Hi, next project: a six-axis collaborative robot arm. It's for machining firms that load lathes, tend fixtures and screw small parts together. They run the arms two shifts a day and pay for their own repairs. If something inside fails, one fitter with hand tools should have it running again within half a shift. It works next to people with no fence, so it has to notice when it touches someone, and nothing may hang off it that can snag.

What it has to do: carry 5 kg at 850 mm from the base's centre line, with the tool pointing down. Every joint turns at 180°/s and goes a full turn either way, and the arm comes back to a point within ±0.1 mm. Keep it under 22 kg, because people carry it from cart to cart. If the power drops while it stands still, no joint may sag more than 3°. There's coolant mist about, so IP54. Ordinary work should draw about 200 W. Our control cabinet gives 48 V at up to 12.5 A, an RS-485 pair, and a separate 48 V line that goes dead when someone hits stop. The carts have four M8 threads on a 132 mm circle and two 8 mm dowels, 120 mm apart and 10 mm off centre. Grippers bolt to an ISO 9409-1-50-4-M6 face and plug in with an eight-pin M8 connector, 24 V at 600 mA.

We'll build 1,500 a year, and I'd like parts and labour at about €6,500 an arm. We're machine builders with our own machine shop and hand assembly on benches. I can't pay more than €40,000 for the tooling of any one piece, and there's no money for an automatic line.

**Design reasoning**

## What 5 kg at 850 mm asks of each axis

I take links of 425 and 392.25 mm, and 94.65 mm from wrist 1 to the tool's axis. Stretched, with the tool down, that is 911.9 mm from the shoulder. At 850 mm the tool still has √(817.25² − 755.35²) = 312 mm of height either way. I size for the full 912 mm.

A large joint weighs about 4.0 kg, a small one 1.3 kg. About the shoulder, the arm's own weight is 9.81 × (4.0 × 0.425 + 1.0 × 0.21 + 2.4 × 0.7 + 2.8 × 0.87) = 59 N m. The load adds 5 × 9.81 × 0.912 = 45 N m.

| Axis | Needs, static, with the load's centre at the tool face | Joint gives, rated / peak |
|---|---|---|
| Base | no gravity torque; 104 N m outward and about 20 sideways, so 106 N m of tilt | 103 / 150 N m |
| Shoulder | 104 N m | 103 / 150 N m |
| Elbow | 24 + 19 = 43 N m | 103 / 150 N m |
| Wrist 1 | 6.2 + 2 = 8 N m | 11 / 28 N m |
| Wrist 2 | about 4 N m | 11 / 28 N m |
| Wrist 3 | only what the load's offset makes | 11 / 28 N m |

The shoulder has 46 N m left to accelerate about 10 kg m², its own rotor included, so it reaches 180°/s in about 0.7 s, or somewhat later on 600 W, since the last of it would take 150 × 3.14 / 0.68 = 693 W.

## Two sizes of joint, three of each

| Choice | Taken | Rejected, and why |
|---|---|---|
| Joint sizes | two | One size: large wrists add 8.1 kg and 68 N m, so the shoulder needs 172 N m. Six sizes: three times the dies and spares, with each housing at only 1,500 a year |
| Gear | strain wave, 101:1 | Planetary: 3 arcmin of backlash is 0.8 mm at 912 mm |
| Wires | loose through hollow shafts | Outside hose: snags. Slip rings: wear, and one turn either way doesn't need them |
| Brake | sprung pin and slipping star | Disc brakes: roughly 8 W each to hold open, a quarter of 200 W |
| Seam between joints | screws reached from the side | Screws outside the barrel: a rim about 132 mm across instead of 116 |

The elbow's 43 N m is beyond the small joint's 28 N m peak, so it takes the large one. Two sizes also serve the cost aim: each housing runs at 4,500 a year.

## Inside a joint

The large motor gives 2.2 N m; × 101 × 0.68 efficiency is 150 N m. Its rated 1.5 N m makes 103 N m; the 108 N m entered in the model is the gear's usual catalogue limit for average torque. The small one gives 0.45 N m, or 28 N m at 62%. Full joint speed is 30 rpm, so the motor turns at 3,030 rpm. The gear is bought with its crossed roller bearing. In the base joint this takes the tilt as a couple of 106 / 0.085 = 1.2 kN; its tilt rating must be confirmed with the supplier.

A steel tube, fixed to the output flange, runs up through the hollow motor shaft. It guards the wires and carries the output's angle back to the board. Two absolute encoders, one for motor and one for output, give position within a turn at power-up. At 19 bits a count is 0.011 mm at 912 mm.

On the motor shaft a wave spring presses the brake star against a steel shim. In the large joint it slips at 0.15 × 450 N × 2 × 0.015 m = 2.0 N m, or 205 N m at the output; in the small one at 25 N m. Both exceed the static loads. When the load drives the joint, the gear's own friction adds to the brake: at 68% efficiency up to 205 / 0.68 = 301 N m reaches the large gear before the star slips, and slipping spares it anything higher. A 340 N spring in the large joint would slip at 155 N m, and the stretched shoulder would sag 3.6°. Holding a pin down takes 0.25² × 18 = 1.1 W, 7 W for all six.

## Seams that a fitter can open

The output flange has arc-shaped keyholes. It passes over the heads of screws already started in the next link, then twists home against a dowel. A spanner fits the gap of 4.3 mm (small: 3.7 mm). Ten M4 at 3.5 N m hold 10 × 4,375 N × 0.15 × 0.051 m = 335 N m by friction, above the 301 N m at which the brake slips at the latest; eight M3 hold about 83 N m. A tenth less preload or friction uses up the M4s' margin, so that seam must be tested at the lowest of both. A slit PTFE ring under a rubber ring closes each gap.

## Links

The upper tube is 86 mm across with a 3 mm wall. Picking up 5 kg bends it by 34,300 × 266 / (69,000 × 674,500) = 0.0002 rad, 0.14 mm at the tool. A 60 mm tube with that wall bends three times as much. The forearm tube is 75 × 3 mm. Both are bonded and cross-pinned on 24 mm spigots. The elbow joint and a cast bend together set the forearm 121 mm to the side of the upper tube.

## Pieces, materials and processes

| Pieces | Material | Process, and what it asks |
|---|---|---|
| Housings, elbow bend | aluminium A356 | gravity die cast round sand cores, machined, coated; 1° of draft on the housings' cores |
| Lids | PP | injection moulded, 2 mm wall |
| Output flanges, forearm flange | aluminium 7075-T6 | turned, milled |
| Base plate, tube and tool flanges, end plates, bearing cups | aluminium 6061-T6 | turned; all but the cups also drilled or milled |
| Arm tubes | aluminium 6061-T6 | drawn tube, faced, reamed |
| Motor shafts, brake pins | 42CrMo4 | turned, ground |
| Cable tubes | stainless steel 304 | drawn tube, faced, ground |
| Brake stars | spring steel | laser cut from hardened strip |
| Brake springs | spring steel | coiled |
| Heat plates, cable supports | aluminium 5052-H32 | laser cut |
| Slide rings / cover rings | PTFE / EPDM | turned and slit / cut from hose |
| Gaskets, thermal pads | foam, silicone | die cut |
| Boards | FR4 | etched, reflowed |

A large housing milled from solid starts as nearly 5 kg of block, and its room round the motor is hard to reach. A pressure die can't take sand cores. A gravity die can, and I expect it to stay within €40,000.

Gears, motors, bearings, encoder rings, solenoids, connectors and fasteners are bought.

## Wires that twist

Each large joint spreads its turn over 142 mm of loose wire, each small one over 105 mm, with a slack bow beyond. Three AWG20 wires a pole share 12.5 A, 4.2 A each; thinner wires beyond the elbow are fused. The stop line alone feeds gate drivers and solenoids, so stop kills the motors and releases the pins.

## Building and repairing it

Each joint is built on the bench: stator, then shaft with gear and bearings as one cartridge, output flange, brake, heat plate, board and cable support. The arm goes together from the base outward, each set of wires being drawn into the next joint as that is offered up. Lids and seam rings come last, then calibration. Board and brake come out under the lid; a whole joint comes out at its two seams.

## Check against the brief

| Target | Verdict |
|---|---|
| 5 kg at 850 mm | not shown yet: with the tool down and the upper arm level, the shoulder needs 9.81 × (5.75 + 5 × 0.85) = 98 of 103 N m rated, on estimated masses. The arm must be weighed and the motor's heating worked out, or a stronger motor fitted; in its worst pose wrist 1 stays within 11 N m only while the load's centre is within about 70 mm of the tool face, so your grippers must be checked |
| 180°/s | met singly: lifting at full stretch, the shoulder takes 104 × 3.14 / 0.68 = 480 W plus motor losses; 600 W of supply won't drive all axes hard at once |
| Full turn either way | missed at the elbow: about ±165° before the arm folds into itself; on a cart, the cart's top also blocks the shoulder's way down; in some wrist poses the last lid can meet the forearm. The controller must stop the links short of each other and of the cart, with about 100 mm of room for a hand at the cart and between wrist and shoulder, which leaves the elbow about ±150°; beside the elbow the tubes pass 121 − 43 − 37.5 = 40.5 mm apart, and the wrist links lie as close, so there the controller must keep the clamping force within ISO/TS 15066, to be tested; a full elbow turn needs the forearm further out, on a wider, heavier arm |
| ±0.1 mm | to be tested |
| Under 22 kg | met: 18.4 kg specified; a tally of pieces gives about 19.2 kg |
| Sag under 3° | met on paper, and to be tested; star arms are 120° apart, 1.2° at the joint, and at the stretched shoulder slip adds 1.2 × 104 / (205 − 104) = 1.2°: 2.4° in all, gear friction aside. But the brake's 205 N m with the gear's own friction on top, up to 301 N m, exceeds the 284 N m that catalogues usually give as this size's momentary peak. The star spring must be softened to slip at 284 × 0.68 = 193 N m, with 2.6° of sag, and the gear's limit must be confirmed with the supplier |
| Notices contact | to be tested; it relies on motor current and encoders, without torque sensors. Swinging down at full speed, it runs on for 0.7 s, about 1 m: the controller must cap the speed near people, by contact forces measured to ISO/TS 15066, which slows the work |
| Nothing to snag | met for the arm's own wires: only the base cable is outside; the tool connector's cap stands 7 mm proud, and a gripper's plug and lead further, so the socket still needs a guard and the lead a strap |
| IP54, 200 W, two shifts a day | to be tested; for the two shifts, above all the gears and the wires that twist |
| Cart, tool face, plug, cabinet | first three met: four M8 on 132 mm, 8 mm dowels 120 mm apart and 10 mm off centre; M6 on 50 mm; 24 V at 0.6 A. Open: the cabinet must also take up braking energy, with a resistor that holds 52 V, and cut the stop line half a second late |
| Repair in half a shift | to be tested; the posts over the board are set in strong threadlocker, which needs heat to undo, so they must get the medium one that the screws have |
| 1,500 a year, tooling limit | processes suit the volume; tools not costed |
| €6,500 | not costed; served by two joint sizes, castings, drawn tube and bought gears |

Weak spots: the shoulder is 1 N m short of rated torque at full stretch. Brake slip depends on friction, so every brake needs a test; below about 173 N m the shoulder sags over 3°. There are no mechanical stops, and a joint turned by hand without power must have its turn count checked.

The limits on travel, speed and clamping force belong to the controller and aren't in the model that follows. All three must be set, and tested together with the brakes, before an arm goes to work beside people. Will about ±150° at the elbow do for your machines, and can your cabinet take the resistor and the delay?

design.py (build123d, millimetres) builds the pieces and their assembly, and ends with product, the parts list, where each made piece names the folder of its shop programs. Its other words: bodies: what moves as one, the first standing still; joins: how the copies of a body hold; joints: a tree, each at 0 in the pose drawn; stops: copies that meet at the end of a range; couples: gears, screws, belts and cables; springs: their two ends; order: each copy with the way it comes from, and how far; show: about six seconds of the product at work; stands: false if it is held, hung or bolted down; mounted: what a wall, door or bench holds; yearly: how many are made in a year; spec: the ratings, loads, sizes and flows of such a product; drives: what moves each axis; tools: tool points with their payload; unit: two parts of one bought reducer or screw; harnesses: wires and cables with their ends, holds and runs, cut to length; tolerances: datums, sizes and fits that matter, by piece. Part 1 of 3:

FILE: design.py
"""Six-axis collaborative arm: 850 mm reach, 5 kg payload, three large and three small strain wave joints."""

import math
from collections import defaultdict
from types import SimpleNamespace

from build123d import *


# ---- Links and pose
SHOULDER_HEIGHT, UPPER_ARM, FOREARM = 89.2, 425, 392.25
SHOULDER_OFFSET, WRIST_OFFSET, WRIST_LENGTH, TOOL_LENGTH = 135.85, 109.15, 94.65, 82.3
BASE_TURN, SHOULDER_LEAN, ELBOW_BEND, WRIST_1_TURN, WRIST_2_TURN = 0, 39, 121, 8, 90
WRIST_3_TURN = 90
JOINT_RANGE, JOINT_SPEED, GEAR_RATIO = 360, 180, 101

# ---- Fits, on the radius
PILOT_PLAY, SEAM_PLAY, HUB_PLAY, BOND_GAP, TUBE_BOND_GAP = 0.005, 0.045, 0.02, 0.02, 0.1  # the pilots that centre gear and shaft are gauged to H6/h6
CAM_PRESS, BUSH_PRESS, BEARING_PRESS, BEARING_PLAY, SLIDE_PLAY = 0.02, 0.01, 0.005, 0.005, 0.05
LEAD_IN, EDGE = 0.5, 0.3

# ---- Fasteners; the posts go in with strong threadlocker, the lid screws with none, all others with medium
PITCH = {2: 0.4, 2.5: 0.45, 3: 0.5, 4: 0.7, 6: 1}
CLEARANCE = {2.5: 2.9, 3: 3.4, 4: 4.5}
TAP_DEPTH = {2.5: 6, 3: 7, 4: 9.2, 6: 8}
DRILL_DEPTH = {2.5: 7.5, 3: 8.5, 4: 11, 6: 11}
CAP_HEAD = {2.5: (4.5, 2), 3: (5.5, 2.5), 4: (7, 3), 8: (13, 6)}  # ISO 4762: diameter, key
PAN_HEAD = {2.5: (5, 2.1, 2.4), 3: (5.6, 2.4, 2.8)}  # ISO 14583: diameter, height, six-lobed socket
HEX_HEAD = {3: (5.5, 2, 6, 0.5), 4: (7, 2.8, 8, 0.8)}  # ISO 10644: flats, height, captive washer and its thickness
WASHER, WASHER_T = {2.5: (2.7, 5), 3: (3.2, 6)}, 0.5  # ISO 7092: bore, outside
SET_SCREW, SET_SCREW_LENGTH, SET_SCREW_KEY, SET_SCREW_TURN = 2, 3, 0.9, 205  # ISO 4026; they face the low side of the rim
DOWEL_D, DOWEL_LENGTH, DOWEL_DEPTH, SEAM_DOWEL_LENGTH, DOWEL_GRIP, DOWEL_PLAY = 3, 10, 5.5, 8, 0.02, 0.05  # ISO 2338
DOWEL_TIGHT, DOWEL_LOOSE, STOP_SLOT_PLAY = DOWEL_D - DOWEL_GRIP, DOWEL_D + DOWEL_PLAY, 0.2  # their holes
DIAMOND_D, DIAMOND_LAND, DIAMOND_WAIST = 2.95, 0.8, 2.4  # the relieved head of the dowels that clock the gear
BEND_SCREW, LID_SCREW, BOARD_SCREW, TUBE_SCREW = 4, 6, 8, 12  # lengths

# ---- Base plate: four M8 bolts on a 132 circle, two 8 H7 dowels
BASE_R, BASE_H, BASE_FLANGE_H, BASE_LUG_H, BASE_LUG_W, BASE_LUG_FILLET = 74.5, 24, 10, 16, 72, 6
BASE_BOLT_R, BASE_BOLT, BASE_BOLT_HOLE = 66, 8, 8.5
LUG_SCREW, LUG_SCREW_TURN, LUG_SCREW_Z = 3, -100, 10
BASE_DOWELS, BASE_DOWEL_D, BASE_DOWEL_DEPTH, BASE_BOLT_LENGTH = [(-10, 60), (-10, -60)], 8, 8.5, 25
BASE_WELL_R, BASE_FLOOR, FLOOR_SCREW, FLOOR_SCREW_LENGTH = 42, 6.5, 4, 8
CLIP_Y, CLIP_W, CLIP_T, CLIP_REACH = 27, 9.5, 1.2, 8
EARTH_AT, EARTH_WASHER, EARTH_RING_T = (-8, -28), (4.3, 10, 1.2), 0.8  # the washer's bore, outside and height
GLAND_X, GLAND_Z, GLAND_NOTCH, GLAND_NOTCH_FILLET, ARM_CABLE_D = -56, 11, 36, 5, 9.8
GLAND_D, GLAND_PITCH, GLAND_THREAD, GLAND_H, GLAND_TAP_DEPTH, GLAND_DRILL_DEPTH = 16, 1.5, 8, 25, 10.5, 15

# ---- Tool flange: ISO 9409-1-50-4-M6
TOOL_R, TOOL_H, TOOL_SPIGOT_R, TOOL_SPIGOT_H, TOOL_RECESS_R, TOOL_RECESS_DEPTH = 37.5, 35, 31.5, 6.5, 15.75, 6
TOOL_BOLT_R, TOOL_SCREW, TOOL_DOWEL_D, TOOL_DOWEL_DEPTH = 25, 6, 6, 7
SOCKET_X, SOCKET_Z, SOCKET_SLOT, SOCKET_D, SOCKET_H, SOCKET_CAP_D, SOCKET_CAP_DOME, SOCKET_CAP_DEPTH = 33.5, 13.5, 15, 8, 9, 10, 2, 5.5
SOCKET_THREAD, SOCKET_PITCH, COUPLING_PITCH = 6, 0.5, 1
TOOL_LEDGE_Z, TOOL_WELL_R, TOOL_WELL_Z, TOOL_BOARD_R, TOOL_BOARD_SCREW = 21, 18, 25, 26, 2.5
TOOL_BOARD_HOLES, TIE_X, TIE_SLOT, TIE_BRIDGE = [(0, 22), (0, -22)], -7, (4, 1.5), 3
TOOL_PINS = [("AI0", "white"), ("AI1", "brown"), ("DI1", "green"), ("DI0", "yellow"), ("+24V", "grey"), ("DO1", "pink"), ("DO0", "blue"), ("GND", "red")]

# ---- Tubes and elbow bend
UPPER_TUBE_R, FOREARM_TUBE_R = 43, 37.5
UPPER_TUBE_WALL, FOREARM_TUBE_WALL, SPIGOT_LENGTH, SPIGOT_WALL = 3, 3, 24, 4
TUBE_FLANGE_T, TUBE_FLANGE_NECK, TUBE_COLLAR_R, TUBE_FLANGE_ROUND, TUBE_FLANGE_FILLET = 5, 9, 45.5, 2, 1
FOREARM_COLLAR_Z, TUBE_PIN_INSET = 8.5, 6
FOREARM_NECK_R, FOREARM_BORE_R, TUBE_PIN_LENGTH, TUBE_DOWEL_DEPTH = 27.5, 21, 6, 2.8
BEND_REACH, BEND_WALL, BEND_SCREW_AT, BEND_SCREW_INSET, BEND_SCREW_TILT = 58, 4.5, (57.3, 12), 4.5, 4.5
BEND_BOSS_AT, BEND_BOSS_D, BEND_BOSS_H = (24, 0, -18), 10, 15  # for a clip on the wires
BEND_ROWS = [  # round sections, from the back (x, z) across to the throat (x, z)
    (-56.3, 44, 57.3, 52.5), (-50, 24.5, 56.8, 48.5), (-36.5, 3, 56.2, 45), (-16, -16.5, 56, 42), (8.5, -29.5, 56.2, 39.8), (34, -36, 57, 38.3)]

# ---- Under each lid; heights are measured from the housing's deck, the set screws' from their rings
SHEET_T, PAD_T, BOARD_T, GASKET_T, GASKET_SQUEEZED = 2, 0.6, 1.6, 2, 1.35
LOW_POST, MIDDLE_POST, LID_POST = 12, 10, 36
POSTS = {"low post": (LOW_POST, 5, 7), "middle post": (MIDDLE_POST, 8, 7), "lid post": (LID_POST, 5, 6)}  # length, stud, depth of the tapped end
STAR_Z, STAR_ARMS, SHIM_T = 3.5, 3, 1
STAR_WAVES, STAR_SPRING_TURNS, STAR_SPRING_FITTED, STAR_SPRING_BITE = 4, 6, 6.6, 0.2
WAVE_T, WAVE_PRELOAD, BEARING_WAVE_H = 0.4, 0.45, 0.8
STAR_CORD, STAR_GROOVE_W, STAR_GROOVE_DEPTH = 1, 1.3, 0.7
BOARD_Z = LOW_POST + SHEET_T + WASHER_T
BOARD_TOP = BOARD_Z + BOARD_T
SENSOR_H, SENSOR_GAP, CODE_T, DISC_HUB, DISC_SHIM, MAGNET_HUB, TUBE_FLAT, TUBE_FLAT_W = 0.9, 0.4, 1.5, 3.5, 0.5, 5, 0.25, 4
DISC_Z, MAGNET_Z = BOARD_Z - SENSOR_H - SENSOR_GAP - CODE_T, BOARD_TOP + SENSOR_H + SENSOR_GAP
DISC_SCREW_Z, MAGNET_SCREW_Z = -2, (CODE_T + MAGNET_HUB) / 2
SUPPORT_Z, TUBE_BEARING_Z, CUP_WEB_Z = BOARD_TOP + MIDDLE_POST, BOARD_TOP + 8, BOARD_TOP + 15
TUBE_BEARING_W, TUBE_BEARING_SECTION, TUBE_BEARING_RING, CUP_WALL = 4, 3, 0.9, 1.5
PIN_D, PIN_PLAY, PIN_SHANK, PIN_COLLAR_D, PIN_COLLAR_H, PIN_FILLET, PIN_TRAVEL, PIN_SEAT_D = 5, 0.05, 16, 9.5, 2.5, 0.5, 3, 10
PIN_STEM_D, PIN_VENT, PIN_VENT_LENGTH, PIN_BUSH_D, PIN_COLLAR_GAP = 3, 0.4, 15, 8, 0.5
SPRING_D, SPRING_WIRE, SPRING_FITTED, SPRING_FREE, SPRING_COILS = 4.4, 0.3, 9, 21, 14  # 0.77 N with the pin up, 1.03 N with it down
PIN_GUIDE_DEPTH = PIN_SHANK + SPRING_FITTED - 0.3 * (PIN_D - SPRING_D)
SOLENOID_D, SOLENOID_H, SOLENOID_NOSE, SOLENOID_PITCH, PLUNGER_D, PLUNGER_H, PLUNGER_ROD = 11, 15, 6, 0.5, 5, 8, 2
EDGE_HOLE, AXIS_HOLE, GROMMET_RIM, GROMMET_LIP, GROMMET_SLOT = 6.5, 12, 1.25, 1.5, 5
LEAD_SLOT_W, PLUG_WAY_W, PLUG_WAY_FILLET, SPOT_FACE, SUPPORT_ARM_W, SUPPORT_EYE_W, EDGE_EYE_R = 8, 14, 3, 1, 5.5, 3, 5.3
CABLE_TUBE_WALL, MOUTH_H, MOUTH_FILLET, SHAFT_GAP = 1, 2, 1.8, 0.75

# ---- Wires from board to board. Each pole of the 48 V is shared among fine wires, which bear more twist than a thick one
BUNDLES = {"Large": (3, 4.2), "Small": (2, 3), "Tool": (1, 2)}  # wires a pole, bore of the grommets
ARM_WIRE, FOREARM_WIRE, WRIST_WIRE, FINE_WIRE, EARTH_WIRE = "AWG20", "AWG22", "AWG24", "AWG26", "AWG16"
SOCKETS = {"Nano-Fit 2x3": (3, 2, 2.5), "Nano-Fit 2x2": (2, 2, 2.5), "Nano-Fit 3": (3, 1, 2.5),  # pins a row, rows, pitch
           "MR30 3": (3, 1, 3.5), "DF13 3": (3, 1, 1.25), "DF13 4": (4, 1, 1.25)}
SUPPLY_AMPS, TOOL_AMPS, RUN_AMPS, HOLD_AMPS, SOLENOID_OHMS = 12.5, 0.4, 0.05, 0.25, 18
FUSED_RAIL, WRIST_RAIL, RUN_LINE = "+48V_FUSED", "+48V_WRIST", "+48V_RUN"

# ---- Housings and lids
HOUSING_WALL, SLEEVE_WALL, SLEEVE_SWELL, CORE_DRAFT, END_PLATE_LIP = 3.5, 3.5, 3.2, 1, 1.2
PORT_STEP, RING_T, RING_SEAT_H, RING_PLAY, RING_SLIT, RING_STRETCH = 0.5, 1, 1.2, 0.2, 0.4, 0.4
UPSTAND_T, UPSTAND_H, LID_SWELL = 1.5, 3, 0.3  # on the rim, inside the lid
LID_WALL, LID_BAND_H, LID_BAND_OUT, LID_DRAFT = 2, 4, 1.8, 2
LID_PANEL, LID_RIB = (55, [(39, 56), (38.2, 80)]), (7, [(39.5, 56), (38.9, 80), (35.6, 93)])  # on the small lids: width, and outline as radius and height
LID_RIB_CORE = (4, [(36.7, 56), (36.2, 80), (33.6, 92)])


def joint_size(**sizes):
    """One size of joint, with what follows from its sizes. z runs from the output face to the lid, x toward the side port."""
    j = SimpleNamespace(**sizes)
    j.port_r, j.flange_r, j.inner_r = j.r - PORT_STEP, j.r - PORT_STEP / 2, j.r - HOUSING_WALL
    j.ring_seat_r, j.board_r, j.sleeve_r = j.r - 2 * RING_T, j.inner_r - 0.7, j.stator_r + SLEEVE_WALL
    j.shaft_r, j.bearing_r, j.bearing_w = j.bearing[0] / 2, j.bearing[1] / 2, j.bearing[2]
    j.seat_r, j.front_z, j.rear_z = j.bearing_r - j.seat_press, j.hub_z - j.bearing_w, j.shoulder_z - j.bearing_w
    j.plate_z = (j.rear_z - 2 * j.snap_t - LEAD_IN, j.shoulder_z + END_PLATE_LIP)
    j.stack_z = (j.stator_z[0] + j.end_turn, j.stator_z[1] - j.end_turn)
    j.passage_r, j.tube_z = j.tube_r - CABLE_TUBE_WALL, (MOUTH_H - j.nose, j.deck_z + TUBE_BEARING_Z + TUBE_BEARING_W + LEAD_IN)
    j.tube_bearing = (2 * j.tube_r, 2 * (j.tube_r + TUBE_BEARING_SECTION), TUBE_BEARING_W, 2 * (j.tube_r + TUBE_BEARING_RING))
    j.cup_r, j.upstand_r = j.tube_bearing[1] / 2 + CUP_WALL, j.inner_r + UPSTAND_T
    j.shaft_bore, j.shaft_end_z = 2 * (j.tube_r + SHAFT_GAP), j.deck_z + DISC_Z - DISC_SHIM
    j.spring_z = j.deck_z + STAR_Z - STAR_SPRING_FITTED
    j.clip_z = (j.spring_z - SHIM_T - j.clip_t, j.deck_z + STAR_Z + SHEET_T + SHIM_T)
    j.star_ring, j.star_ring_z = (j.bearing[0] - 1.5 * STAR_CORD, STAR_CORD), j.deck_z + STAR_Z + SHEET_T / 2
    j.grommet_at, j.lid_seat = (j.board_r - EDGE_EYE_R, j.plug_way), j.deck_z + LID_POST
    j.port = Pos(j.port_x, 0, j.axis_z) * Rot(0, 90, 0)
    j.rim = Pos(0, 0, j.rim_z) * Rot(0, -j.slant, 0)
    return j


LARGE = joint_size(
    name="Large", r=58, axis_z=SHOULDER_HEIGHT - BASE_H, port_x=SHOULDER_OFFSET - SHOULDER_HEIGHT + BASE_H, blend=12,
    flange_t=2.5, face_z=8, rim_z=101.3, slant=21, lid_z=132.5, lid_tilt=4, posts=(45, 135, 225, 315), post_r=50, post_screw=3,
    lid_rows=[(0, 58.8), (0.2, 58.4), (0.4, 57.9), (0.7, 56.4), (0.87, 54), (0.96, 50.5), (1, 45)],  # share of the height, radius
    screw=4, seam_r=51, seam_angles=[a for a in range(0, 360, 30) if a % 180],
    twist=10, keyhole=8.8, seam_screw=10, seam_dowel=DOWEL_D, dowel_at=(51, 0), pilot_r=45, pilot_h=3, port_ring=14,  # bayonet seam
    nose=10.5, hub_z=5, hub_r=45, head_z=1.5, counterbore=8, flange_screw=20, gear_screw=35, screws=12,  # output flange
    gear=25, gear_r=55, ring_r=42.5, ring_bolt_r=38.5, ring_bolts=16, ring_z=15, gear_z=39, brim_t=3.3, shoulder_z=42,  # gear unit
    spline_r=31.8, spline_t=0.8, roller=4, seal_w=4.5, o_ring=(66, 1.5), brim_ring=(92, 1.5), brim_groove=(2, 1.15), cam_seat_r=14,
    bearing_name=6805, bearing=(25, 37, 7, 28.8), seat_press=0.01, bearing_waves=4, snap_r=19.1, snap_w=2.3, snap_t=1.5, tube_r=9, tube_press=0.02,  # shaft
    clip_t=1.2, groove_r=11.95, shim_r=17.5, spring_strip=0.6, spring_free=9.65, spring_load=450, code_r=17.25, sensor_r=13.5,  # brake and encoders
    stator_r=40, stator_bore_r=23.5, stator_z=(44, 80), end_turn=6, trough_z=57, deck_z=86, deck_t=4,  # motor
    board_posts=(55, 125, 215, 325), post_flats=5.5, spot_d=8, lugs=(50, 58, 58, 50),
    support=(55, 125), branch_r=36, eye_slot=295, star_hub_r=18.5, star_arm=(17, 3.5), star_fillet=16, star_catch=2.6, pin_rib=13,
    brake_at=(45.5, 90), lead_at=(48, 270), plug_way=25, coil_lead=270,  # radius and angle
    plugs={"J1": (28, -5, 90, "Nano-Fit 2x3"), "J2": (37, 4, 90, "Nano-Fit 2x3"), "J3": (20.5, -7, 90, "DF13 3"), "J4": (28, 12, 90, "DF13 3"),
           "J5": (0, -35, 0, "MR30 3"), "J7": (-28, 15, 0, "Nano-Fit 2x2")},  # x, y, turn, kind
    motor_wire="AWG16 PTFE flex", motor_amps=11, lead_hold_r=52, lead_to_hold=24, fuses=dict(J7=8), wire_turn=24,
    free=dict(J1=39, J2=34, J3=34, J4=25, J5=56, J6=18, J7=42),  # wire lengths behind the plugs
    rated=108, peak=150, motor="48 V, 1.5 N m rated, 2.2 N m peak, 0.14 N m/A",
    grams=dict(outer=560, inner=290, ring=175, flexspline=165, generator=150, seal=8, stator=720, rotor=240))

SMALL = joint_size(
    name="Small", r=38, axis_z=TOOL_LENGTH - TOOL_H, port_x=WRIST_LENGTH - TOOL_LENGTH + TOOL_H, blend=9,
    flange_t=2.5, face_z=7.4, rim_z=72.3, slant=23, lid_z=103, lid_tilt=2, posts=(60, 180, 300), post_r=30.2, post_screw=2.5,
    lid_rows=[(0, 38.8), (0.2, 38.25), (0.4, 37.6), (0.7, 36), (0.87, 33.8), (0.96, 31), (1, 27)],
    screw=3, seam_r=32, seam_angles=[a + 22.5 for a in range(0, 360, 45)],
    twist=13, keyhole=6.8, seam_screw=8, seam_dowel=2.5, dowel_at=(34, 46), pilot_r=27, pilot_h=2.5, port_ring=11,
    nose=8.5, hub_z=4, hub_r=27, head_z=1, counterbore=6, flange_screw=14, gear_screw=25, screws=8,
    gear=14, gear_r=35, ring_r=25, ring_bolt_r=22, ring_bolts=8, ring_z=10, gear_z=27.5, brim_t=2.4, shoulder_z=30,
    spline_r=17.8, spline_t=0.6, roller=2.8, seal_w=3.5, o_ring=(37, 1), brim_ring=(56, 1), brim_groove=(1.5, 0.75), cam_seat_r=9.5,
    bearing_name=6803, bearing=(17, 26, 5, 19.9), seat_press=0.005, bearing_waves=3, snap_r=13.5, snap_w=1.75, snap_t=1.2, tube_r=6, tube_press=0.015,
    clip_t=1, groove_r=8.1, shim_r=12, spring_strip=0.3, spring_free=8.9, spring_load=80, code_r=15, sensor_r=11.25,
    stator_r=23.5, stator_bore_r=14, stator_z=(31.8, 53.5), end_turn=4, trough_z=41, deck_z=58, deck_t=3,
    board_posts=(45, 165, 315), post_flats=4.5, spot_d=6, lugs=(36, 38, 36),
    support=(315, 45), branch_r=30.2, eye_slot=90, star_hub_r=13, star_arm=(10, 3), star_fillet=6, star_catch=1.5, pin_rib=11,
    brake_at=(28.5, 120), lead_at=(30, 240), plug_way=0, coil_lead=225,
    plugs={"J1": (2.8, 22, 0, "Nano-Fit 2x2"), "J2": (20.3, 6.5, 90, "Nano-Fit 2x2"), "J3": (2, 29.2, 0, "DF13 3"), "J4": (19.5, -2.5, 90, "DF13 3"),
           "J5": (0.5, -26, 0, "Nano-Fit 3"), "J7": (-4.5, 26, 90, "DF13 4")},
    motor_wire="AWG24 silicone", motor_amps=2, lead_hold_r=32.7, lead_to_hold=20, fuses=dict(J1=6, J7=1), wire_turn=15.5,
    free=dict(J1=30, J2=20, J3=42, J4=18, J5=49, J6=15, J7=39),
    rated=11, peak=28, motor="48 V, 0.25 N m rated, 0.45 N m peak, 0.125 N m/A",
    grams=dict(outer=175, inner=85, ring=40, flexspline=50, generator=32, seal=3, stator=170, rotor=48))

BEND_FACE_Z = SHOULDER_OFFSET - WRIST_OFFSET + WRIST_LENGTH - LARGE.axis_z
UPPER_TUBE_LENGTH = UPPER_ARM - 2 * (LARGE.port_x + TUBE_FLANGE_NECK)
FOREARM_TUBE_LENGTH = FOREARM - BEND_REACH - SMALL.port_x - FOREARM_COLLAR_Z
SOLENOID = f"tubular push solenoid actuator 11 x 15, {SOLENOID_OHMS} ohm, 1.5 W, 2 N closed at 0.29 A; 1.8 N at {PIN_TRAVEL} mm on a pulse of 0.58 A"

UP, DOWN = (Align.CENTER, Align.CENTER, Align.MIN), (Align.CENTER, Align.CENTER, Align.MAX)
CUT = Mode.SUBTRACT


# ---------------------------------------------------------------- Common features

def polar(r, angle):
    return r * math.cos(math.radians(angle)), r * math.sin(math.radians(angle))


def bolt_circle(r, count):
    """Evenly spaced places that straddle the x axis."""
    return [polar(r, (k + 0.5) * 360 / count) for k in range(count)]


def seam_circle(j):
    return [polar(j.seam_r, angle) for angle in j.seam_angles]


def post_circle(j, angles):
    return [polar(j.post_r, angle) for angle in angles]


def chamfered(corners):
    """An outline from corners (r, z) or (r, z, chamfer)."""
    points = []
    for k, (r, z, *size) in enumerate(corners):
        if not size:
            points.append((r, z))
        for other in (corners[k - 1], corners[(k + 1) % len(corners)]) if size else ():
            share = size[0] / math.dist((r, z), other[:2])
            points.append((r + (other[0] - r) * share, z + (other[1] - z) * share))
    return points


def half_section(corners):
    with BuildSketch(Plane.XZ) as section:
        Polygon(*chamfered(corners), align=None)
    return section.sketch


def cast_section(corners):
    """From corners (r, z) or (r, z, radius)."""
    with BuildSketch(Plane.XZ) as section:
        Polygon(*[corner[:2] for corner in corners], align=None)
        for r, z, radius in (corner for corner in corners if len(corner) == 3):
            fillet(section.vertices().sort_by_distance((r, z))[0], radius)
    return section.sketch


def ring_section(r0, r1, z0, z1):
    return half_section([(r0, z0), (r1, z0), (r1, z1), (r0, z1)])


def radial_slots(z, r0, r1, width, angles):
    with BuildSketch(Plane.XY.offset(z)) as slots:
        with Locations([Rot(0, 0, a) * Pos((r0 + r1) / 2, 0) for a in angles]):
            SlotCenterToCenter(r1 - r0, width)
    return slots.sketch


def blind_holes(face, places, d, depth):
    """Holes that go down from the plane `face` of the part being built."""
    with Locations([face * Pos(x, y) for x, y in places]):
        Cylinder(d / 2, depth, align=DOWN, mode=CUT)


def tapped_holes(face, places, size):
    blind_holes(face, places, size, TAP_DEPTH[size])
    blind_holes(face, places, size - PITCH[size], DRILL_DEPTH[size])


def pilot_drill(reamer):
    return round(reamer - 0.1, 1)


def reamed_holes(face, places, d, depth):
    blind_holes(face, places, d, depth)
    blind_holes(face, places, pilot_drill(d), depth + 1)


def pointed_hole(face, place, d, depth):
    """Drilled and reamed in a jig: it ends in the drill's point."""
    with Locations(face * Pos(*place, -depth)):
        Cylinder(d / 2, depth, align=UP, mode=CUT)
        Cone(0, d / 2, 0.3 * d, align=DOWN, mode=CUT)


def seam_holes(j, face):
    """The threads of a seam's screws, and the hole of the dowel that clocks it."""
    tapped_holes(face, seam_circle(j), j.screw)
    reamed_holes(face, [polar(*j.dowel_at)], j.seam_dowel - DOWEL_GRIP, DOWEL_DEPTH)


def top(z):
    return Pos(0, 0, z)


def underside(z):
    return Pos(0, 0, z) * Rot(180, 0, 0)


def plain_ring(r0, r1, z0, z1):
    with BuildPart() as ring:
        revolve(ring_section(r0, r1, z0, z1))
    return ring.part


# ---------------------------------------------------------------- Joint housing

def housing_tee(j):
    """Barrel and side port with the blend between them, overlong at all three ends."""
    with BuildPart() as tee:
        with Locations(top(j.axis_z)):
            Cylinder(j.r, 4 * j.r, rotation=(0, 0, 180))
            Cylinder(j.port_r, 2 * j.r, rotation=(0, 90, 0), align=UP)
        fillet(tee.edges().filter_by(GeomType.BSPLINE), j.blend)
    return tee.part


def housing_room(j, wash=0):
    """The cored room: under the lid, round the motor's sleeve and out through the port. Sleeve and ribs draw out of it along the axis"""
    deck_top, ring_x, relief_r, throat_r = j.deck_z + SPOT_FACE, j.port_x - j.port_ring, j.port_r - HOUSING_WALL - 0.5, j.pilot_r - 1.5
    depth, swell_r = deck_top - j.trough_z, 0.6 * j.sleeve_r
    foot_r = j.sleeve_r + depth * math.tan(math.radians(CORE_DRAFT))
    with BuildPart() as room:
        port_section = cast_section([(0, 0), (relief_r, 0), (relief_r, ring_x, 3), (throat_r, ring_x, 1.5), (throat_r, 2 * j.r), (0, 2 * j.r)])
        revolve(top(j.axis_z) * Rot(0, 90, 0) * port_section, Axis((0, 0, j.axis_z), (1, 0, 0)))
        revolve(cast_section([(0, 0), (j.r, 0), (j.r, j.trough_z, 2), (0, j.trough_z)]), mode=CUT)
        revolve(Rot(0, 0, 180) * cast_section([(0, j.trough_z), (j.inner_r - wash, j.trough_z, 2), (j.inner_r - wash, 3 * j.r), (0, 3 * j.r)]))
        revolve(cast_section([(0, 0), (foot_r + 3, 0), (foot_r + 3, j.trough_z), (foot_r, j.trough_z, 2), (j.sleeve_r, deck_top, LEAD_IN), (0, deck_top)]), mode=CUT)
        with BuildSketch(Plane.XY.offset(deck_top)):  # a swell keeps the wires off the brake star
            with Locations(polar(j.sleeve_r + SLEEVE_SWELL - swell_r, j.plug_way)):
                Circle(swell_r)
        extrude(amount=-depth - 1, taper=-CORE_DRAFT, mode=CUT)
        for *pair, reach in zip(j.posts, j.board_posts, j.lugs):  # a lug under each pair of posts
            with BuildSketch(Plane.XY.offset(deck_top)):
                Polygon((0, 0), *(polar(reach, angle) for angle in sorted(pair)), align=None)
                offset(amount=(j.spot_d + 1) / 2)
            extrude(amount=-depth - 1, taper=-CORE_DRAFT, mode=CUT)
        extrude(radial_slots(deck_top, j.stator_r - 5, j.r, j.pin_rib, j.brake_at[1:]), -depth - 1, taper=-CORE_DRAFT, mode=CUT)  # the brake pin's rib
    return room.part


def housing_bore(j):
    """Seats of gear unit and stator, turned in one chucking"""
    deck_hole_r, turn_r = j.shim_r + 2.5, j.stator_r - 1.5
    return [(0, 0), (j.gear_r + EDGE, 0), (j.gear_r + EDGE, j.face_z - RING_SEAT_H), (j.gear_r, j.face_z - RING_SEAT_H + EDGE),
            (j.gear_r, j.shoulder_z), (j.stator_r + BOND_GAP, j.shoulder_z, 1), (j.stator_r + BOND_GAP, j.stack_z[1]),
            (turn_r, j.stack_z[1]), (turn_r, j.deck_z - j.deck_t, 1), (deck_hole_r, j.deck_z - j.deck_t),
            (deck_hole_r, j.deck_z + 2), (0, j.deck_z + 2)]


def upstand_outline(j, beyond=0):
    """In the rim's plane: the lid's mouth, seen square to the rim."""
    slant = math.radians(j.slant)
    with BuildSketch() as outline:
        with Locations((GASKET_SQUEEZED * math.tan(slant), 0)):
            Ellipse(j.upstand_r / math.cos(slant) + beyond, j.upstand_r + beyond)
    return outline.sketch


def upstand(j):
    """It centres the lid, takes pushes on it into the housing, and backs the gasket. Its low side is cut upright, so that the lid passes"""
    with BuildPart() as wall:
        extrude(j.rim * upstand_outline(j), UPSTAND_H)
        revolve(Rot(0, 0, 90) * ring_section(j.upstand_r + SLIDE_PLAY, j.r, 0, j.lid_z), revolution_arc=180, mode=CUT)
    return wall.part


def housing(j):
    posts, brake = post_circle(j, j.posts + j.board_posts), [polar(*j.brake_at)]
    with BuildPart() as body:
        add(housing_tee(j))
        split(bisect_by=Plane(j.rim), keep=Keep.BOTTOM)
        split(bisect_by=Plane(j.port), keep=Keep.BOTTOM)
        add(upstand(j))
        revolve(half_section([(0, -j.r), (2 * j.r, -j.r), (2 * j.r, j.face_z), (j.ring_seat_r, j.face_z),
                              (j.ring_seat_r, j.face_z - RING_SEAT_H), (0, j.face_z - RING_SEAT_H)]), mode=CUT)
        add(housing_room(j), mode=CUT)
        revolve(half_section(housing_bore(j)), mode=CUT)
        # Gear shoulder
        tapped_holes(underside(j.shoulder_z), bolt_circle(j.seam_r, j.screws), j.screw)
        pointed_hole(underside(j.shoulder_z), (j.seam_r, 0), DOWEL_TIGHT, DOWEL_DEPTH + 1)
        # Side port
        revolve(j.port * half_section(pilot_recess(j)), j.port.z_axis, mode=CUT)
        seam_holes(j, j.port)
        # Deck: seats of the posts, guide of the brake pin, way for the motor's leads
        blind_holes(top(j.deck_z + 2), posts, j.spot_d, 2)
        tapped_holes(top(j.deck_z), posts, j.post_screw)
        blind_holes(top(j.deck_z + 2), brake, PIN_SEAT_D, 2)
        pointed_hole(top(j.deck_z), *brake, PIN_D, PIN_GUIDE_DEPTH)
        if j is LARGE:
            pointed_hole(top(j.deck_z), *brake, PIN_BUSH_D, PIN_SHANK + 1)
        else:
            with Locations(Pos(*brake[0], j.deck_z)):
                Cone(PIN_D / 2, PIN_D / 2 + LEAD_IN, LEAD_IN, align=DOWN, mode=CUT)
        extrude(radial_slots(j.stack_z[1] + 0.5, j.stator_r - 3, j.lead_at[0], LEAD_SLOT_W, j.lead_at[1:]), 15, mode=CUT)
    return body.part


def pilot_recess(j):
    """The H7 recess that centres the next flange, below its seam face."""
    return [(0, 0), (j.pilot_r + LEAD_IN, 0), (j.pilot_r, -LEAD_IN), (j.pilot_r, -j.pilot_h - 1), (0, -j.pilot_h - 1)]


# ---------------------------------------------------------------- Lid

def slanted_circle(r, z, slant):
    """Where a slanted plane cuts an upright cylinder."""
    with BuildSketch(Plane(top(z) * Rot(0, -slant, 0))) as oval:
        Ellipse(r / math.cos(math.radians(slant)), r)
    return oval.sketch


def lid_rim_z(j):
    return j.rim_z + GASKET_SQUEEZED / math.cos(math.radians(j.slant))


def lid_sections(j, wall=0, swell=0):
    """From the slanted rim up to the nearly level crown. Toward the rim the wall swells inward, to fit the housing's upstand."""
    foot, crown = lid_rim_z(j) + (-1 if wall else LID_BAND_H / 2), j.lid_z - wall
    return [slanted_circle(r - wall * (1 - share ** 6 * 0.7) - swell * (1 - share), foot + (crown - foot) * share, j.slant + (j.lid_tilt - j.slant) * share)
            for share, r in j.lid_rows]


def lid_outside(j):
    band_r, rim_z = j.r + LID_BAND_OUT, lid_rim_z(j)
    with BuildPart() as outside:
        loft(lid_sections(j))
        loft([slanted_circle(band_r, rim_z, j.slant), slanted_circle(band_r - 0.15, rim_z + LID_BAND_H - 0.6, j.slant),
              slanted_circle(j.r - 0.5, rim_z + LID_BAND_H + 1, j.slant)], ruled=True)
        if j is SMALL:
            add([lid_panel(j, *LID_PANEL), lid_panel(j, *LID_RIB)])
        scoops = radial_slots(j.lid_seat + LID_WALL, j.post_r, j.r + 5, PAN_HEAD[j.post_screw][0] + 1, j.posts)
        extrude(scoops, 15, taper=-2 * LID_DRAFT, mode=CUT)
    return outside.part


def lid_panel(j, width, outline):
    """A raised panel on the lid's tall side."""
    foot_z, top_z = outline[0][1], outline[-1][1]
    with BuildPart() as panel:
        with BuildSketch(Plane.XY.offset(foot_z)):
            with Locations((-j.r, 0)):
                Rectangle(j.r, width)
        extrude(amount=top_z - foot_z, taper=1)
        revolve(half_section([(0, foot_z), *outline, (0, top_z)]), mode=Mode.INTERSECT)
        split(bisect_by=Plane(j.rim).offset(2))
    return panel.part


def lid_inside(j):
    with BuildPart() as inside:
        loft(lid_sections(j, LID_WALL, LID_SWELL))
        if j is SMALL:
            add(lid_panel(j, *LID_RIB_CORE))
        extrude(radial_slots(j.lid_seat, j.post_r, j.r + 5, PAN_HEAD[j.post_screw][0] + 4, j.posts), 17, taper=-2 * LID_DRAFT, mode=CUT)
    return inside.part


def lid(j):
    with BuildPart() as shell:
        add(lid_outside(j))
        add(lid_inside(j), mode=CUT)
        blind_holes(top(j.lid_seat + LID_WALL), post_circle(j, j.posts), CLEARANCE[j.post_screw], LID_WALL)
    return shell.part


def lid_gasket(j):
    """Drawn free; the lid, screwed down on one-piece posts of its own, squeezes it by a third."""
    stretch = 1 / math.cos(math.radians(j.slant))
    with BuildPart() as gasket:
        with BuildSketch():
            Ellipse((j.r + 0.8) * stretch, j.r + 0.8)
            add(upstand_outline(j, SLIDE_PLAY), mode=CUT)
        extrude(amount=GASKET_T)
    return gasket.part


# ---------------------------------------------------------------- Turned pieces of a joint

def ring_rebate(j):
    """Radius, from, to: the step in a flange's rim in which the slide ring runs"""
    return j.ring_seat_r - SLIDE_PLAY, j.flange_t - RING_SEAT_H, j.flange_t


def output_flange_profile(j):
    """The front bearing slides in its seat on a wave spring, which preloads both bearings with 40 N"""
    pilot_r, seat_r, tube_seat_r = j.pilot_r - SEAM_PLAY, j.bearing_r + BEARING_PLAY, j.tube_r - j.tube_press
    lip_z, floor_z, (rebate_r, rebate_z, _) = j.hub_z + 2, j.front_z - BEARING_WAVE_H, ring_rebate(j)
    return [(j.passage_r, -j.nose), (j.tube_r + 3, -j.nose), (j.bearing_r + 4.5, -j.pilot_h), (pilot_r, -j.pilot_h, LEAD_IN),
            (pilot_r, 0), (j.flange_r, 0, EDGE), (j.flange_r, rebate_z, EDGE), (rebate_r, rebate_z), (rebate_r, j.flange_t), (j.hub_r, j.flange_t), (j.hub_r, lip_z, EDGE),
            (j.ring_r + PILOT_PLAY, lip_z, LEAD_IN), (j.ring_r + PILOT_PLAY, j.hub_z), (seat_r, j.hub_z, LEAD_IN),
            (seat_r, floor_z), (tube_seat_r, floor_z, EDGE), (tube_seat_r, j.tube_z[0]), (j.passage_r, j.tube_z[0])]


def stop_slot(j):
    """Radius, first angle and width of the slot whose end meets the seam's dowel."""
    r, angle = j.dowel_at
    return r, angle + math.degrees(STOP_SLOT_PLAY / 2 / r), j.seam_dowel + STOP_SLOT_PLAY


def keyholes(j):
    """The seam screws' heads pass the wide ends; a twist brings them over the narrow ends, and the dowel against its stop"""
    with BuildSketch() as holes:
        for r, angle, width in [*((j.seam_r, a, CLEARANCE[j.screw]) for a in j.seam_angles), stop_slot(j)]:
            with BuildLine(mode=Mode.PRIVATE):
                arc = CenterArc((0, 0), r, angle, j.twist)
            SlotArc(arc, width)
        with Locations([polar(j.seam_r, angle + j.twist) for angle in j.seam_angles]):
            Circle(j.keyhole / 2)
    return holes.sketch


def output_flange(j):
    bolts = bolt_circle(j.ring_bolt_r, j.ring_bolts)
    with BuildPart() as flange:
        revolve(half_section(output_flange_profile(j)))
        fillet(flange.edges().filter_by(GeomType.CIRCLE).group_by(Axis.Z)[0].sort_by(SortBy.RADIUS)[0], MOUTH_FILLET)  # the wires turn out here
        extrude(keyholes(j), j.flange_t, dir=(0, 0, 1), mode=CUT)
        blind_holes(top(j.hub_z), bolts, CLEARANCE[j.screw], j.hub_z + j.pilot_h)
        blind_holes(top(j.head_z), bolts, j.counterbore, j.head_z + j.pilot_h)
        blind_holes(top(j.hub_z), [(j.ring_bolt_r, 0)], DOWEL_TIGHT, j.hub_z + j.pilot_h)
    return flange.part


def cable_tube_profile(j, stock=0):
    (z0, z1), r = j.tube_z, j.tube_r + stock
    return [(j.passage_r, z0), (r, z0, EDGE + stock), (r, z1, EDGE + stock), (j.passage_r, z1)]


def tube_seats(j):
    """Radius, from, to: the body, which is pressed into the flange, and the journal that slides in the top bearing."""
    journal_z = j.deck_z + TUBE_BEARING_Z - 1
    return [(j.tube_r, j.tube_z[0], journal_z), (j.tube_r - BEARING_PLAY, journal_z, j.tube_z[1])]


def cable_tube(j):
    """Guards the wires from the motor shaft, which it nowhere touches, and brings the output's angle back to the board"""
    journal_r, *journal_z = tube_seats(j)[1]
    with BuildPart() as tube:
        revolve(half_section(cable_tube_profile(j)))
        revolve(ring_section(journal_r, j.shaft_r, *journal_z), mode=CUT)
        with Locations((j.tube_r, 0, j.deck_z + MAGNET_Z + MAGNET_SCREW_Z)):  # the flat for the magnet ring's set screw
            Box(2 * TUBE_FLAT, j.tube_r, TUBE_FLAT_W, mode=CUT)
    return tube.part


def bearing_cup_profile(j):
    """Holds the ball bearing that guides the cable tube's top, at the joint's own 30 rpm, and over it the grommet. The plugs pass its hole.
    The bearing's thin outer ring is bonded in with retaining compound"""
    seat_r, head_r = j.tube_bearing[1] / 2 + BOND_GAP, j.cup_r + CUP_WALL
    room_r, shoulder_z, collar_z, top_z = seat_r - TUBE_BEARING_RING, TUBE_BEARING_Z + TUBE_BEARING_W, SUPPORT_Z + SHEET_T, CUP_WEB_Z + SHEET_T
    return [(seat_r, TUBE_BEARING_Z, EDGE), (j.cup_r, TUBE_BEARING_Z, EDGE), (j.cup_r, collar_z), (head_r, collar_z), (head_r, top_z),
            (AXIS_HOLE / 2, top_z), (AXIS_HOLE / 2, CUP_WEB_Z, EDGE), (room_r, CUP_WEB_Z), (room_r, shoulder_z), (seat_r, shoulder_z)]


def end_plate_profile(j):
    """Closes the gear, shares its seat in the housing, and holds the rear shaft bearing between a lip and a snap ring"""
    boss_r, rim_r, (boss_z, lip_z) = j.bearing_r + 2.5, j.gear_r - PILOT_PLAY, j.plate_z
    return [(j.seat_r, boss_z, LEAD_IN), (boss_r, boss_z, EDGE), (boss_r, j.gear_z), (rim_r, j.gear_z, EDGE),
            (rim_r, j.shoulder_z, LEAD_IN), (boss_r, j.shoulder_z), (boss_r, lip_z, EDGE), (j.bearing_r - 1.4, lip_z),
            (j.bearing_r - 1.4, j.shoulder_z), (j.seat_r, j.shoulder_z)]


def snap_groove(j):
    """Radius, from, to."""
    return j.snap_r, j.rear_z - j.snap_t, j.rear_z + 0.1


def end_plate(j):
    cord_r, (width, depth) = sum(j.brim_ring) / 2, j.brim_groove
    with BuildPart() as plate:
        revolve(half_section(end_plate_profile(j)))
        revolve(ring_section(cord_r - width / 2, cord_r + width / 2, j.gear_z, j.gear_z + depth), mode=CUT)  # for the O-ring on the flexspline's brim
        revolve(ring_section(j.shaft_r, *snap_groove(j)), mode=CUT)
        blind_holes(top(j.shoulder_z), bolt_circle(j.seam_r, j.screws), CLEARANCE[j.screw], j.shoulder_z - j.gear_z)
        blind_holes(top(j.shoulder_z), [(j.seam_r, 0)], DOWEL_D + 0.2, j.shoulder_z - j.gear_z)
    return plate.part


def shaft_seats(j):
    """Radius, from, to: the press seats of front bearing, cam and rear bearing."""
    journal_r = j.shaft_r + BEARING_PRESS
    return [(journal_r, j.front_z, j.hub_z), (j.cam_seat_r + CAM_PRESS, j.hub_z, j.ring_z + 4), (journal_r, j.rear_z, j.shoulder_z)]


def motor_shaft_profile(j, stock=0):
    """Front journal, cam seat, collar, rear journal, and the long seat of rotor, brake and code disc"""
    bore_r, collar_r, neck_r = j.shaft_bore / 2, j.cam_seat_r + 1, j.bearing[3] / 2 - 0.2
    journal_r, cam_r = (r + stock for r, _, _ in shaft_seats(j)[:2])
    collar_z, end_z = j.ring_z + 4, j.shaft_end_z
    return [(bore_r, j.front_z, EDGE), (journal_r, j.front_z, LEAD_IN + stock), (journal_r, j.hub_z), (cam_r, j.hub_z, 0.15 + stock),
            (cam_r, collar_z), (collar_r, collar_z), (collar_r, collar_z + 2), (neck_r, collar_z + 3), (neck_r, j.rear_z), (journal_r, j.rear_z),
            (journal_r, j.shoulder_z - 0.5), (j.shaft_r - BOND_GAP, j.shoulder_z), (j.shaft_r - BOND_GAP, end_z, EDGE), (bore_r, end_z, EDGE)]


def shaft_grooves(j):
    """Radius, from, to: two DIN 471 grooves, and between them that of the O-ring on which the brake star slips."""
    return [(j.groove_r, j.clip_z[0], j.clip_z[0] + j.clip_t + 0.1), (j.groove_r, j.clip_z[1] - 0.1, j.clip_z[1] + j.clip_t),
            (j.shaft_r - STAR_GROOVE_DEPTH, j.star_ring_z - STAR_GROOVE_W / 2, j.star_ring_z + STAR_GROOVE_W / 2)]


def motor_shaft(j):
    with BuildPart() as shaft:
        revolve(half_section(motor_shaft_profile(j)))
        for r, z0, z1 in shaft_grooves(j):
            revolve(ring_section(r, j.shaft_r + 1, z0, z1), mode=CUT)
    return shaft.part


def turned(profile):
    with BuildPart() as piece:
        revolve(half_section(profile))
    return piece.part


def brake_pin_profile(stock=0):
    """Raised by its spring, the collar stands in the way of the star's arms. Its top edge is square, so that no arm knocks it down.
    Pushed down, it stays clear of the deck, so that the solenoid always closes"""
    r, collar_r, top_z = (PIN_D - PIN_PLAY) / 2 + stock, PIN_COLLAR_D / 2, LOW_POST - PIN_TRAVEL
    return [(0, -PIN_SHANK), (r, -PIN_SHANK, EDGE + stock), (r, PIN_COLLAR_GAP), (collar_r, PIN_COLLAR_GAP, EDGE / 2), (collar_r, PIN_COLLAR_H),
            (PIN_STEM_D / 2, PIN_COLLAR_H), (PIN_STEM_D / 2, top_z, EDGE / 2), (0, top_z)]


def slide_ring(j):
    """It bridges the seam: it sits on the housing's step, and its foot runs in the flange's. Slit, so that it can be opened to reach the seam screws"""
    bore_r, sleeve_r, foot_z = j.ring_seat_r, j.ring_seat_r + RING_T, ring_rebate(j)[1] + RING_PLAY
    with BuildPart() as ring:
        revolve(half_section([(bore_r, foot_z), (j.flange_r, foot_z), (j.flange_r, j.flange_t), (sleeve_r, j.flange_t), (sleeve_r, j.face_z), (bore_r, j.face_z)]))
        with Locations((-j.r, 0)):
            Box(10, RING_SLIT, j.face_z, align=UP, mode=CUT)
    return ring.part


def cover_ring(j):
    """Drawn free. It is stretched over the slide ring's foot, and lies in the groove between this and the housing."""
    bore_r = j.ring_seat_r + RING_T - RING_STRETCH
    return plain_ring(bore_r, bore_r + RING_T, j.flange_t, j.face_z)


# ---------------------------------------------------------------- Flat pieces of a joint

def brake_star(j):
    """The arms taper from wide, well rounded roots, so that they spring evenly along their whole length when they meet the pin.
    A catch at full speed strikes the large star with up to 2 kN and 1100 MPa; the strip springs back from 1400."""
    tip_r, (root_w, tip_w) = j.brake_at[0] - PIN_COLLAR_D / 2 + j.star_catch, j.star_arm
    with BuildPart() as star:
        with BuildSketch() as outline:
            with PolarLocations(0, STAR_ARMS):
                Polygon((0, root_w / 2), (0, -root_w / 2), (tip_r + 0.1, -tip_w / 2), (tip_r + 0.1, tip_w / 2), align=None)
            Circle(tip_r, mode=Mode.INTERSECT)
            Circle(j.star_hub_r)
            fillet(outline.vertices().filter_by(lambda v: math.hypot(v.X, v.Y) < j.star_hub_r + 0.1), j.star_fillet)
            Circle(j.shaft_r + 0.1, mode=CUT)
        extrude(amount=SHEET_T)
    return star.part


def deck_outline(j, hole_r, screw_hole, way_r, solenoid_notch):
    """The disc that heat plate, pad and board share, with notches for the motor's leads and the lid's posts, and a way for the plugs from the side port."""
    with BuildSketch() as outline:
        Circle(j.board_r)
        Circle(hole_r, mode=CUT)
        with Locations(Rot(0, 0, j.plug_way) * Pos(way_r, 0)):
            RectangleRounded(j.r, PLUG_WAY_W, PLUG_WAY_FILLET, align=(Align.MIN, Align.CENTER), mode=CUT)
        for (r, angle), width in [(j.lead_at, LEAD_SLOT_W)] + [(j.brake_at, SOLENOID_D + 1)] * solenoid_notch:
            add(radial_slots(0, r, j.r + 5, width, [angle]), mode=CUT)
        add(radial_slots(0, j.post_r, j.r + 5, j.post_flats + 2, j.posts), mode=CUT)
        if screw_hole:
            with Locations(post_circle(j, j.board_posts)):
                Circle(screw_hole / 2, mode=CUT)
    return outline.sketch


def pin_windows(j):
    """Room for the legs of the sockets."""
    with BuildSketch() as windows:
        for x, y, turn, kind in j.plugs.values():
            pins, rows, pitch = SOCKETS[kind]
            with Locations((x, y)):
                RectangleRounded((pins - 0.5) * pitch + 3, (rows - 0.5) * pitch + 3, 1.5, rotation=turn)
    return windows.sketch


def heat_plate(j):
    with BuildPart() as plate:
        with BuildSketch():
            add(deck_outline(j, j.code_r + 0.5, CLEARANCE[j.post_screw], j.sleeve_r - 0.5, False))
            add(pin_windows(j), mode=CUT)
            with Locations(polar(*j.brake_at)):
                Circle(SOLENOID_NOSE / 2, mode=CUT)
        extrude(amount=SHEET_T)
    return plate.part

def thermal_pad(j):
    """Squeezed to the thickness of the washers on which the board is clamped."""
    with BuildPart() as pad:
        with BuildSketch():
            add(deck_outline(j, j.code_r + 0.5, 0, j.sleeve_r - 0.5, True))
            add(pin_windows(j), mode=CUT)
            for pair in zip(j.posts, j.board_posts):
                with Locations(Rot(0, 0, sum(pair) / 2) * Pos(j.post_r - j.post_flats / 2 - 1.5, 0)):
                    RectangleRounded(j.r, math.dist(*post_circle(j, pair)) + j.post_flats + 3, PLUG_WAY_FILLET, align=(Align.MIN, Align.CENTER), mode=CUT)
        extrude(amount=PAD_T)
    return pad.part


def drive_board(j):
    with BuildPart() as board:
        extrude(deck_outline(j, j.tube_r + 1, j.post_screw + 0.2, j.sleeve_r, True), BOARD_T)
    return board.part


def cable_support(j):
    """Its middle eye carries the bearing cup; its screws are tightened once the bearing has centred it on the cable tube.
    The other eye holds the wires from the side port, which are laid in through its slot."""
    edge_eye = polar(*j.grommet_at)
    with BuildPart() as support:
        with BuildSketch():
            add(radial_slots(0, 0, j.post_r, SUPPORT_ARM_W, j.support))
            SlotCenterPoint((Vector(polar(j.branch_r, j.support[0])) + Vector(edge_eye)) / 2, edge_eye, SUPPORT_ARM_W)
            with Locations(post_circle(j, j.support)):
                Circle(CLEARANCE[j.post_screw] / 2 + SHEET_T)
                Circle(CLEARANCE[j.post_screw] / 2, mode=CUT)
            Circle(j.cup_r + SUPPORT_EYE_W)
            Circle(j.cup_r + TUBE_BOND_GAP, mode=CUT)
            with Locations(Pos(*edge_eye) * Rot(0, 0, j.eye_slot)):
                Circle(EDGE_EYE_R)
                Circle(EDGE_HOLE / 2, mode=CUT)
                Rectangle(EDGE_EYE_R + 1, GROMMET_SLOT, align=(Align.MIN, Align.CENTER), mode=CUT)
        extrude(amount=SHEET_T)
    return support.part


# ---------------------------------------------------------------- Base, tubes, bend and tool flange

def base_plate_profile():
    j, pilot_z = LARGE, BASE_H - LARGE.pilot_h - 1
    return [(0, 0), (BASE_R, 0, LEAD_IN), (BASE_R, BASE_LUG_H, 1), (j.flange_r, BASE_LUG_H), (j.flange_r, BASE_H, EDGE),
            (j.pilot_r, BASE_H, LEAD_IN), (j.pilot_r, pilot_z), (BASE_WELL_R, pilot_z), (BASE_WELL_R, BASE_FLOOR), (0, BASE_FLOOR)]


def base_bolt_seats():
    """The two sides of the flange that are milled down for the bolts' heads."""
    with BuildSketch(Plane.XY.offset(BASE_FLANGE_H)) as seats:
        Circle(BASE_R + 6)
        Circle(LARGE.flange_r + 0.1, mode=CUT)
        Rectangle(BASE_LUG_W, 4 * BASE_R, mode=CUT)
        fillet(seats.vertices().filter_by(lambda v: abs(v.Y) > 1 and math.hypot(v.X, v.Y) < BASE_R), BASE_LUG_FILLET)
    return seats.sketch


GLAND_SEAT = Pos(GLAND_X, 0, GLAND_Z) * Rot(0, -90, 0)
LUG_FACE = Rot(0, 0, LUG_SCREW_TURN) * Pos(BASE_R, 0, LUG_SCREW_Z) * Rot(0, 90, 0)
FLOOR_HOLES = [(0, CLIP_Y + CLIP_REACH), EARTH_AT]


def make_base_plate():
    """The milled edges of seats, lugs and notch are broken 0.3."""
    with BuildPart() as base:
        revolve(half_section(base_plate_profile()))
        extrude(base_bolt_seats(), BASE_H, mode=CUT)
        with BuildSketch(Plane(GLAND_SEAT)):
            with Locations((GLAND_Z, 0)):
                RectangleRounded(2 * BASE_H, GLAND_NOTCH, GLAND_NOTCH_FILLET, align=(Align.MAX, Align.CENTER))
        extrude(amount=BASE_R + GLAND_X + 1, mode=CUT)
        blind_holes(GLAND_SEAT, [(0, 0)], GLAND_D, GLAND_TAP_DEPTH)
        blind_holes(GLAND_SEAT, [(0, 0)], GLAND_D - GLAND_PITCH, GLAND_DRILL_DEPTH)
        blind_holes(top(BASE_FLOOR), FLOOR_HOLES, FLOOR_SCREW, BASE_FLOOR)
        tapped_holes(LUG_FACE, [(0, 0)], LUG_SCREW)
        blind_holes(top(BASE_FLANGE_H), bolt_circle(BASE_BOLT_R, 4), BASE_BOLT_HOLE, BASE_FLANGE_H)
        reamed_holes(underside(0), BASE_DOWELS, BASE_DOWEL_D, BASE_DOWEL_DEPTH)
        seam_holes(LARGE, top(BASE_H))
    return base.part


# The pins that clock and lock the tubes on their spigots lie along y of these places
TUBE_PINS = [top(TUBE_PIN_INSET), top(FOREARM_TUBE_LENGTH - TUBE_PIN_INSET) * Rot(0, 0, 90)]
BEND_PINS, FLANGE_PINS = Pos(BEND_REACH + TUBE_PIN_INSET, 0), top(FOREARM_COLLAR_Z + TUBE_PIN_INSET) * Rot(0, 0, 90)
UPPER_TUBE_PINS = [top(z) * Rot(0, 0, 90) for z in (TUBE_PIN_INSET, UPPER_TUBE_LENGTH - TUBE_PIN_INSET)]
UPPER_FLANGE_PINS, UPPER_SPIGOT_R = top(TUBE_FLANGE_NECK) * UPPER_TUBE_PINS[0], UPPER_TUBE_R - UPPER_TUBE_WALL - TUBE_BOND_GAP


def cross_holes(*places):
    with Locations(*places):
        Cylinder(DOWEL_TIGHT / 2, 2 * UPPER_TUBE_R + 1, rotation=(90, 0, 0), mode=CUT)


def tube_flange_profile():
    j, spigot_r = LARGE, UPPER_SPIGOT_R
    bore_r, pilot_r, end_z = UPPER_TUBE_R - UPPER_TUBE_WALL - SPIGOT_WALL, j.pilot_r - SEAM_PLAY, TUBE_FLANGE_NECK + SPIGOT_LENGTH
    return [(bore_r, -j.pilot_h, 1), (pilot_r, -j.pilot_h, LEAD_IN), (pilot_r, 0), (j.port_r, 0, EDGE), (j.port_r, TUBE_FLANGE_T),
            (TUBE_COLLAR_R, TUBE_FLANGE_T), (TUBE_COLLAR_R, TUBE_FLANGE_NECK), (spigot_r, TUBE_FLANGE_NECK), (spigot_r, end_z, 1), (bore_r, end_z, 1)]


def tube_flange_rounds():
    """Radius, height and size: the rim's edge, and foot and shoulder of the collar round the tube."""
    return [(LARGE.port_r, TUBE_FLANGE_T, TUBE_FLANGE_ROUND), (TUBE_COLLAR_R, TUBE_FLANGE_T, TUBE_FLANGE_FILLET), (TUBE_COLLAR_R, TUBE_FLANGE_NECK, TUBE_FLANGE_ROUND)]


def make_tube_flange():
    with BuildPart() as flange:
        revolve(half_section(tube_flange_profile()))
        for r, z, size in tube_flange_rounds():
            fillet(flange.edges().filter_by(GeomType.CIRCLE).sort_by_distance((0, r, z))[0], size)
        blind_holes(top(TUBE_FLANGE_T), seam_circle(LARGE), CLEARANCE[LARGE.screw], TUBE_FLANGE_T)
        reamed_holes(underside(0), [polar(*LARGE.dowel_at)], DOWEL_LOOSE, TUBE_DOWEL_DEPTH)
        cross_holes(UPPER_FLANGE_PINS)
    return flange.part


def tube_profile(r, wall, length):
    return [(r - wall, 0, LEAD_IN), (r, 0), (r, length), (r - wall, length, LEAD_IN)]


def make_upper_tube():
    with BuildPart() as tube:
        revolve(half_section(tube_profile(UPPER_TUBE_R, UPPER_TUBE_WALL, UPPER_TUBE_LENGTH)))
        cross_holes(*UPPER_TUBE_PINS)
    return tube.part


def make_forearm_tube():
    with BuildPart() as tube:
        revolve(half_section(tube_profile(FOREARM_TUBE_R, FOREARM_TUBE_WALL, FOREARM_TUBE_LENGTH)))
        cross_holes(*TUBE_PINS)
    return tube.part


FOREARM_SPIGOT_R = FOREARM_TUBE_R - FOREARM_TUBE_WALL - TUBE_BOND_GAP
FOREARM_SPIGOT_BORE_R = FOREARM_TUBE_R - FOREARM_TUBE_WALL - SPIGOT_WALL


def forearm_flange_profile():
    j, end_z = SMALL, FOREARM_COLLAR_Z + SPIGOT_LENGTH
    return [(FOREARM_BORE_R, -j.pilot_h, 1), (j.pilot_r - SEAM_PLAY, -j.pilot_h, LEAD_IN), (j.pilot_r - SEAM_PLAY, 0),
            (FOREARM_TUBE_R, 0, EDGE), (FOREARM_TUBE_R, FOREARM_COLLAR_Z), (FOREARM_SPIGOT_R, FOREARM_COLLAR_Z), (FOREARM_SPIGOT_R, end_z, 1),
            (FOREARM_SPIGOT_BORE_R, end_z, 1), (FOREARM_SPIGOT_BORE_R, FOREARM_COLLAR_Z + 4), (FOREARM_BORE_R, FOREARM_COLLAR_Z + 4, 1)]


def forearm_flange_grooves():
    """Radius, from, to: the slide ring's two seats, and between them the room for the seam screws' heads."""
    j, step_z = SMALL, SMALL.face_z - RING_SEAT_H
    return [(j.ring_seat_r, j.flange_t, j.face_z), (*ring_rebate(j)[:2], step_z), (FOREARM_NECK_R, j.flange_t, step_z)]


def make_forearm_flange():
    with BuildPart() as flange:
        revolve(half_section(forearm_flange_profile()))
        for r, z0, z1 in forearm_flange_grooves():
            revolve(ring_section(r, SMALL.r, z0, z1), mode=CUT)
        extrude(keyholes(SMALL), SMALL.flange_t, dir=(0, 0, 1), mode=CUT)
        cross_holes(FLANGE_PINS)
    return flange.part


def bend_body(wall):
    """From the elbow's seam, facing +z, round to the forearm tube, along +x."""
    r = LARGE.port_r
    rows = [(-r, BEND_FACE_Z, r, BEND_FACE_Z), *BEND_ROWS, (BEND_REACH, -FOREARM_TUBE_R, BEND_REACH, FOREARM_TUBE_R)]
    with BuildPart() as body:
        for x0, z0, x1, z1 in rows:
            back, throat = Vector(x0, 0, z0), Vector(x1, 0, z1)
            with BuildSketch(Plane((back + throat) / 2, x_dir=throat - back, z_dir=(throat - back).cross(Vector(0, 1, 0)))):
                with BuildLine():
                    arc = CenterArc((0, 0), (throat - back).length / 2 - wall, 0, 180)
                    Line(arc @ 1, arc @ 0)
                make_face()
        loft()
        mirror(about=Plane.XZ)
    return body.part


BEND_BOSS = Pos(BEND_BOSS_AT)
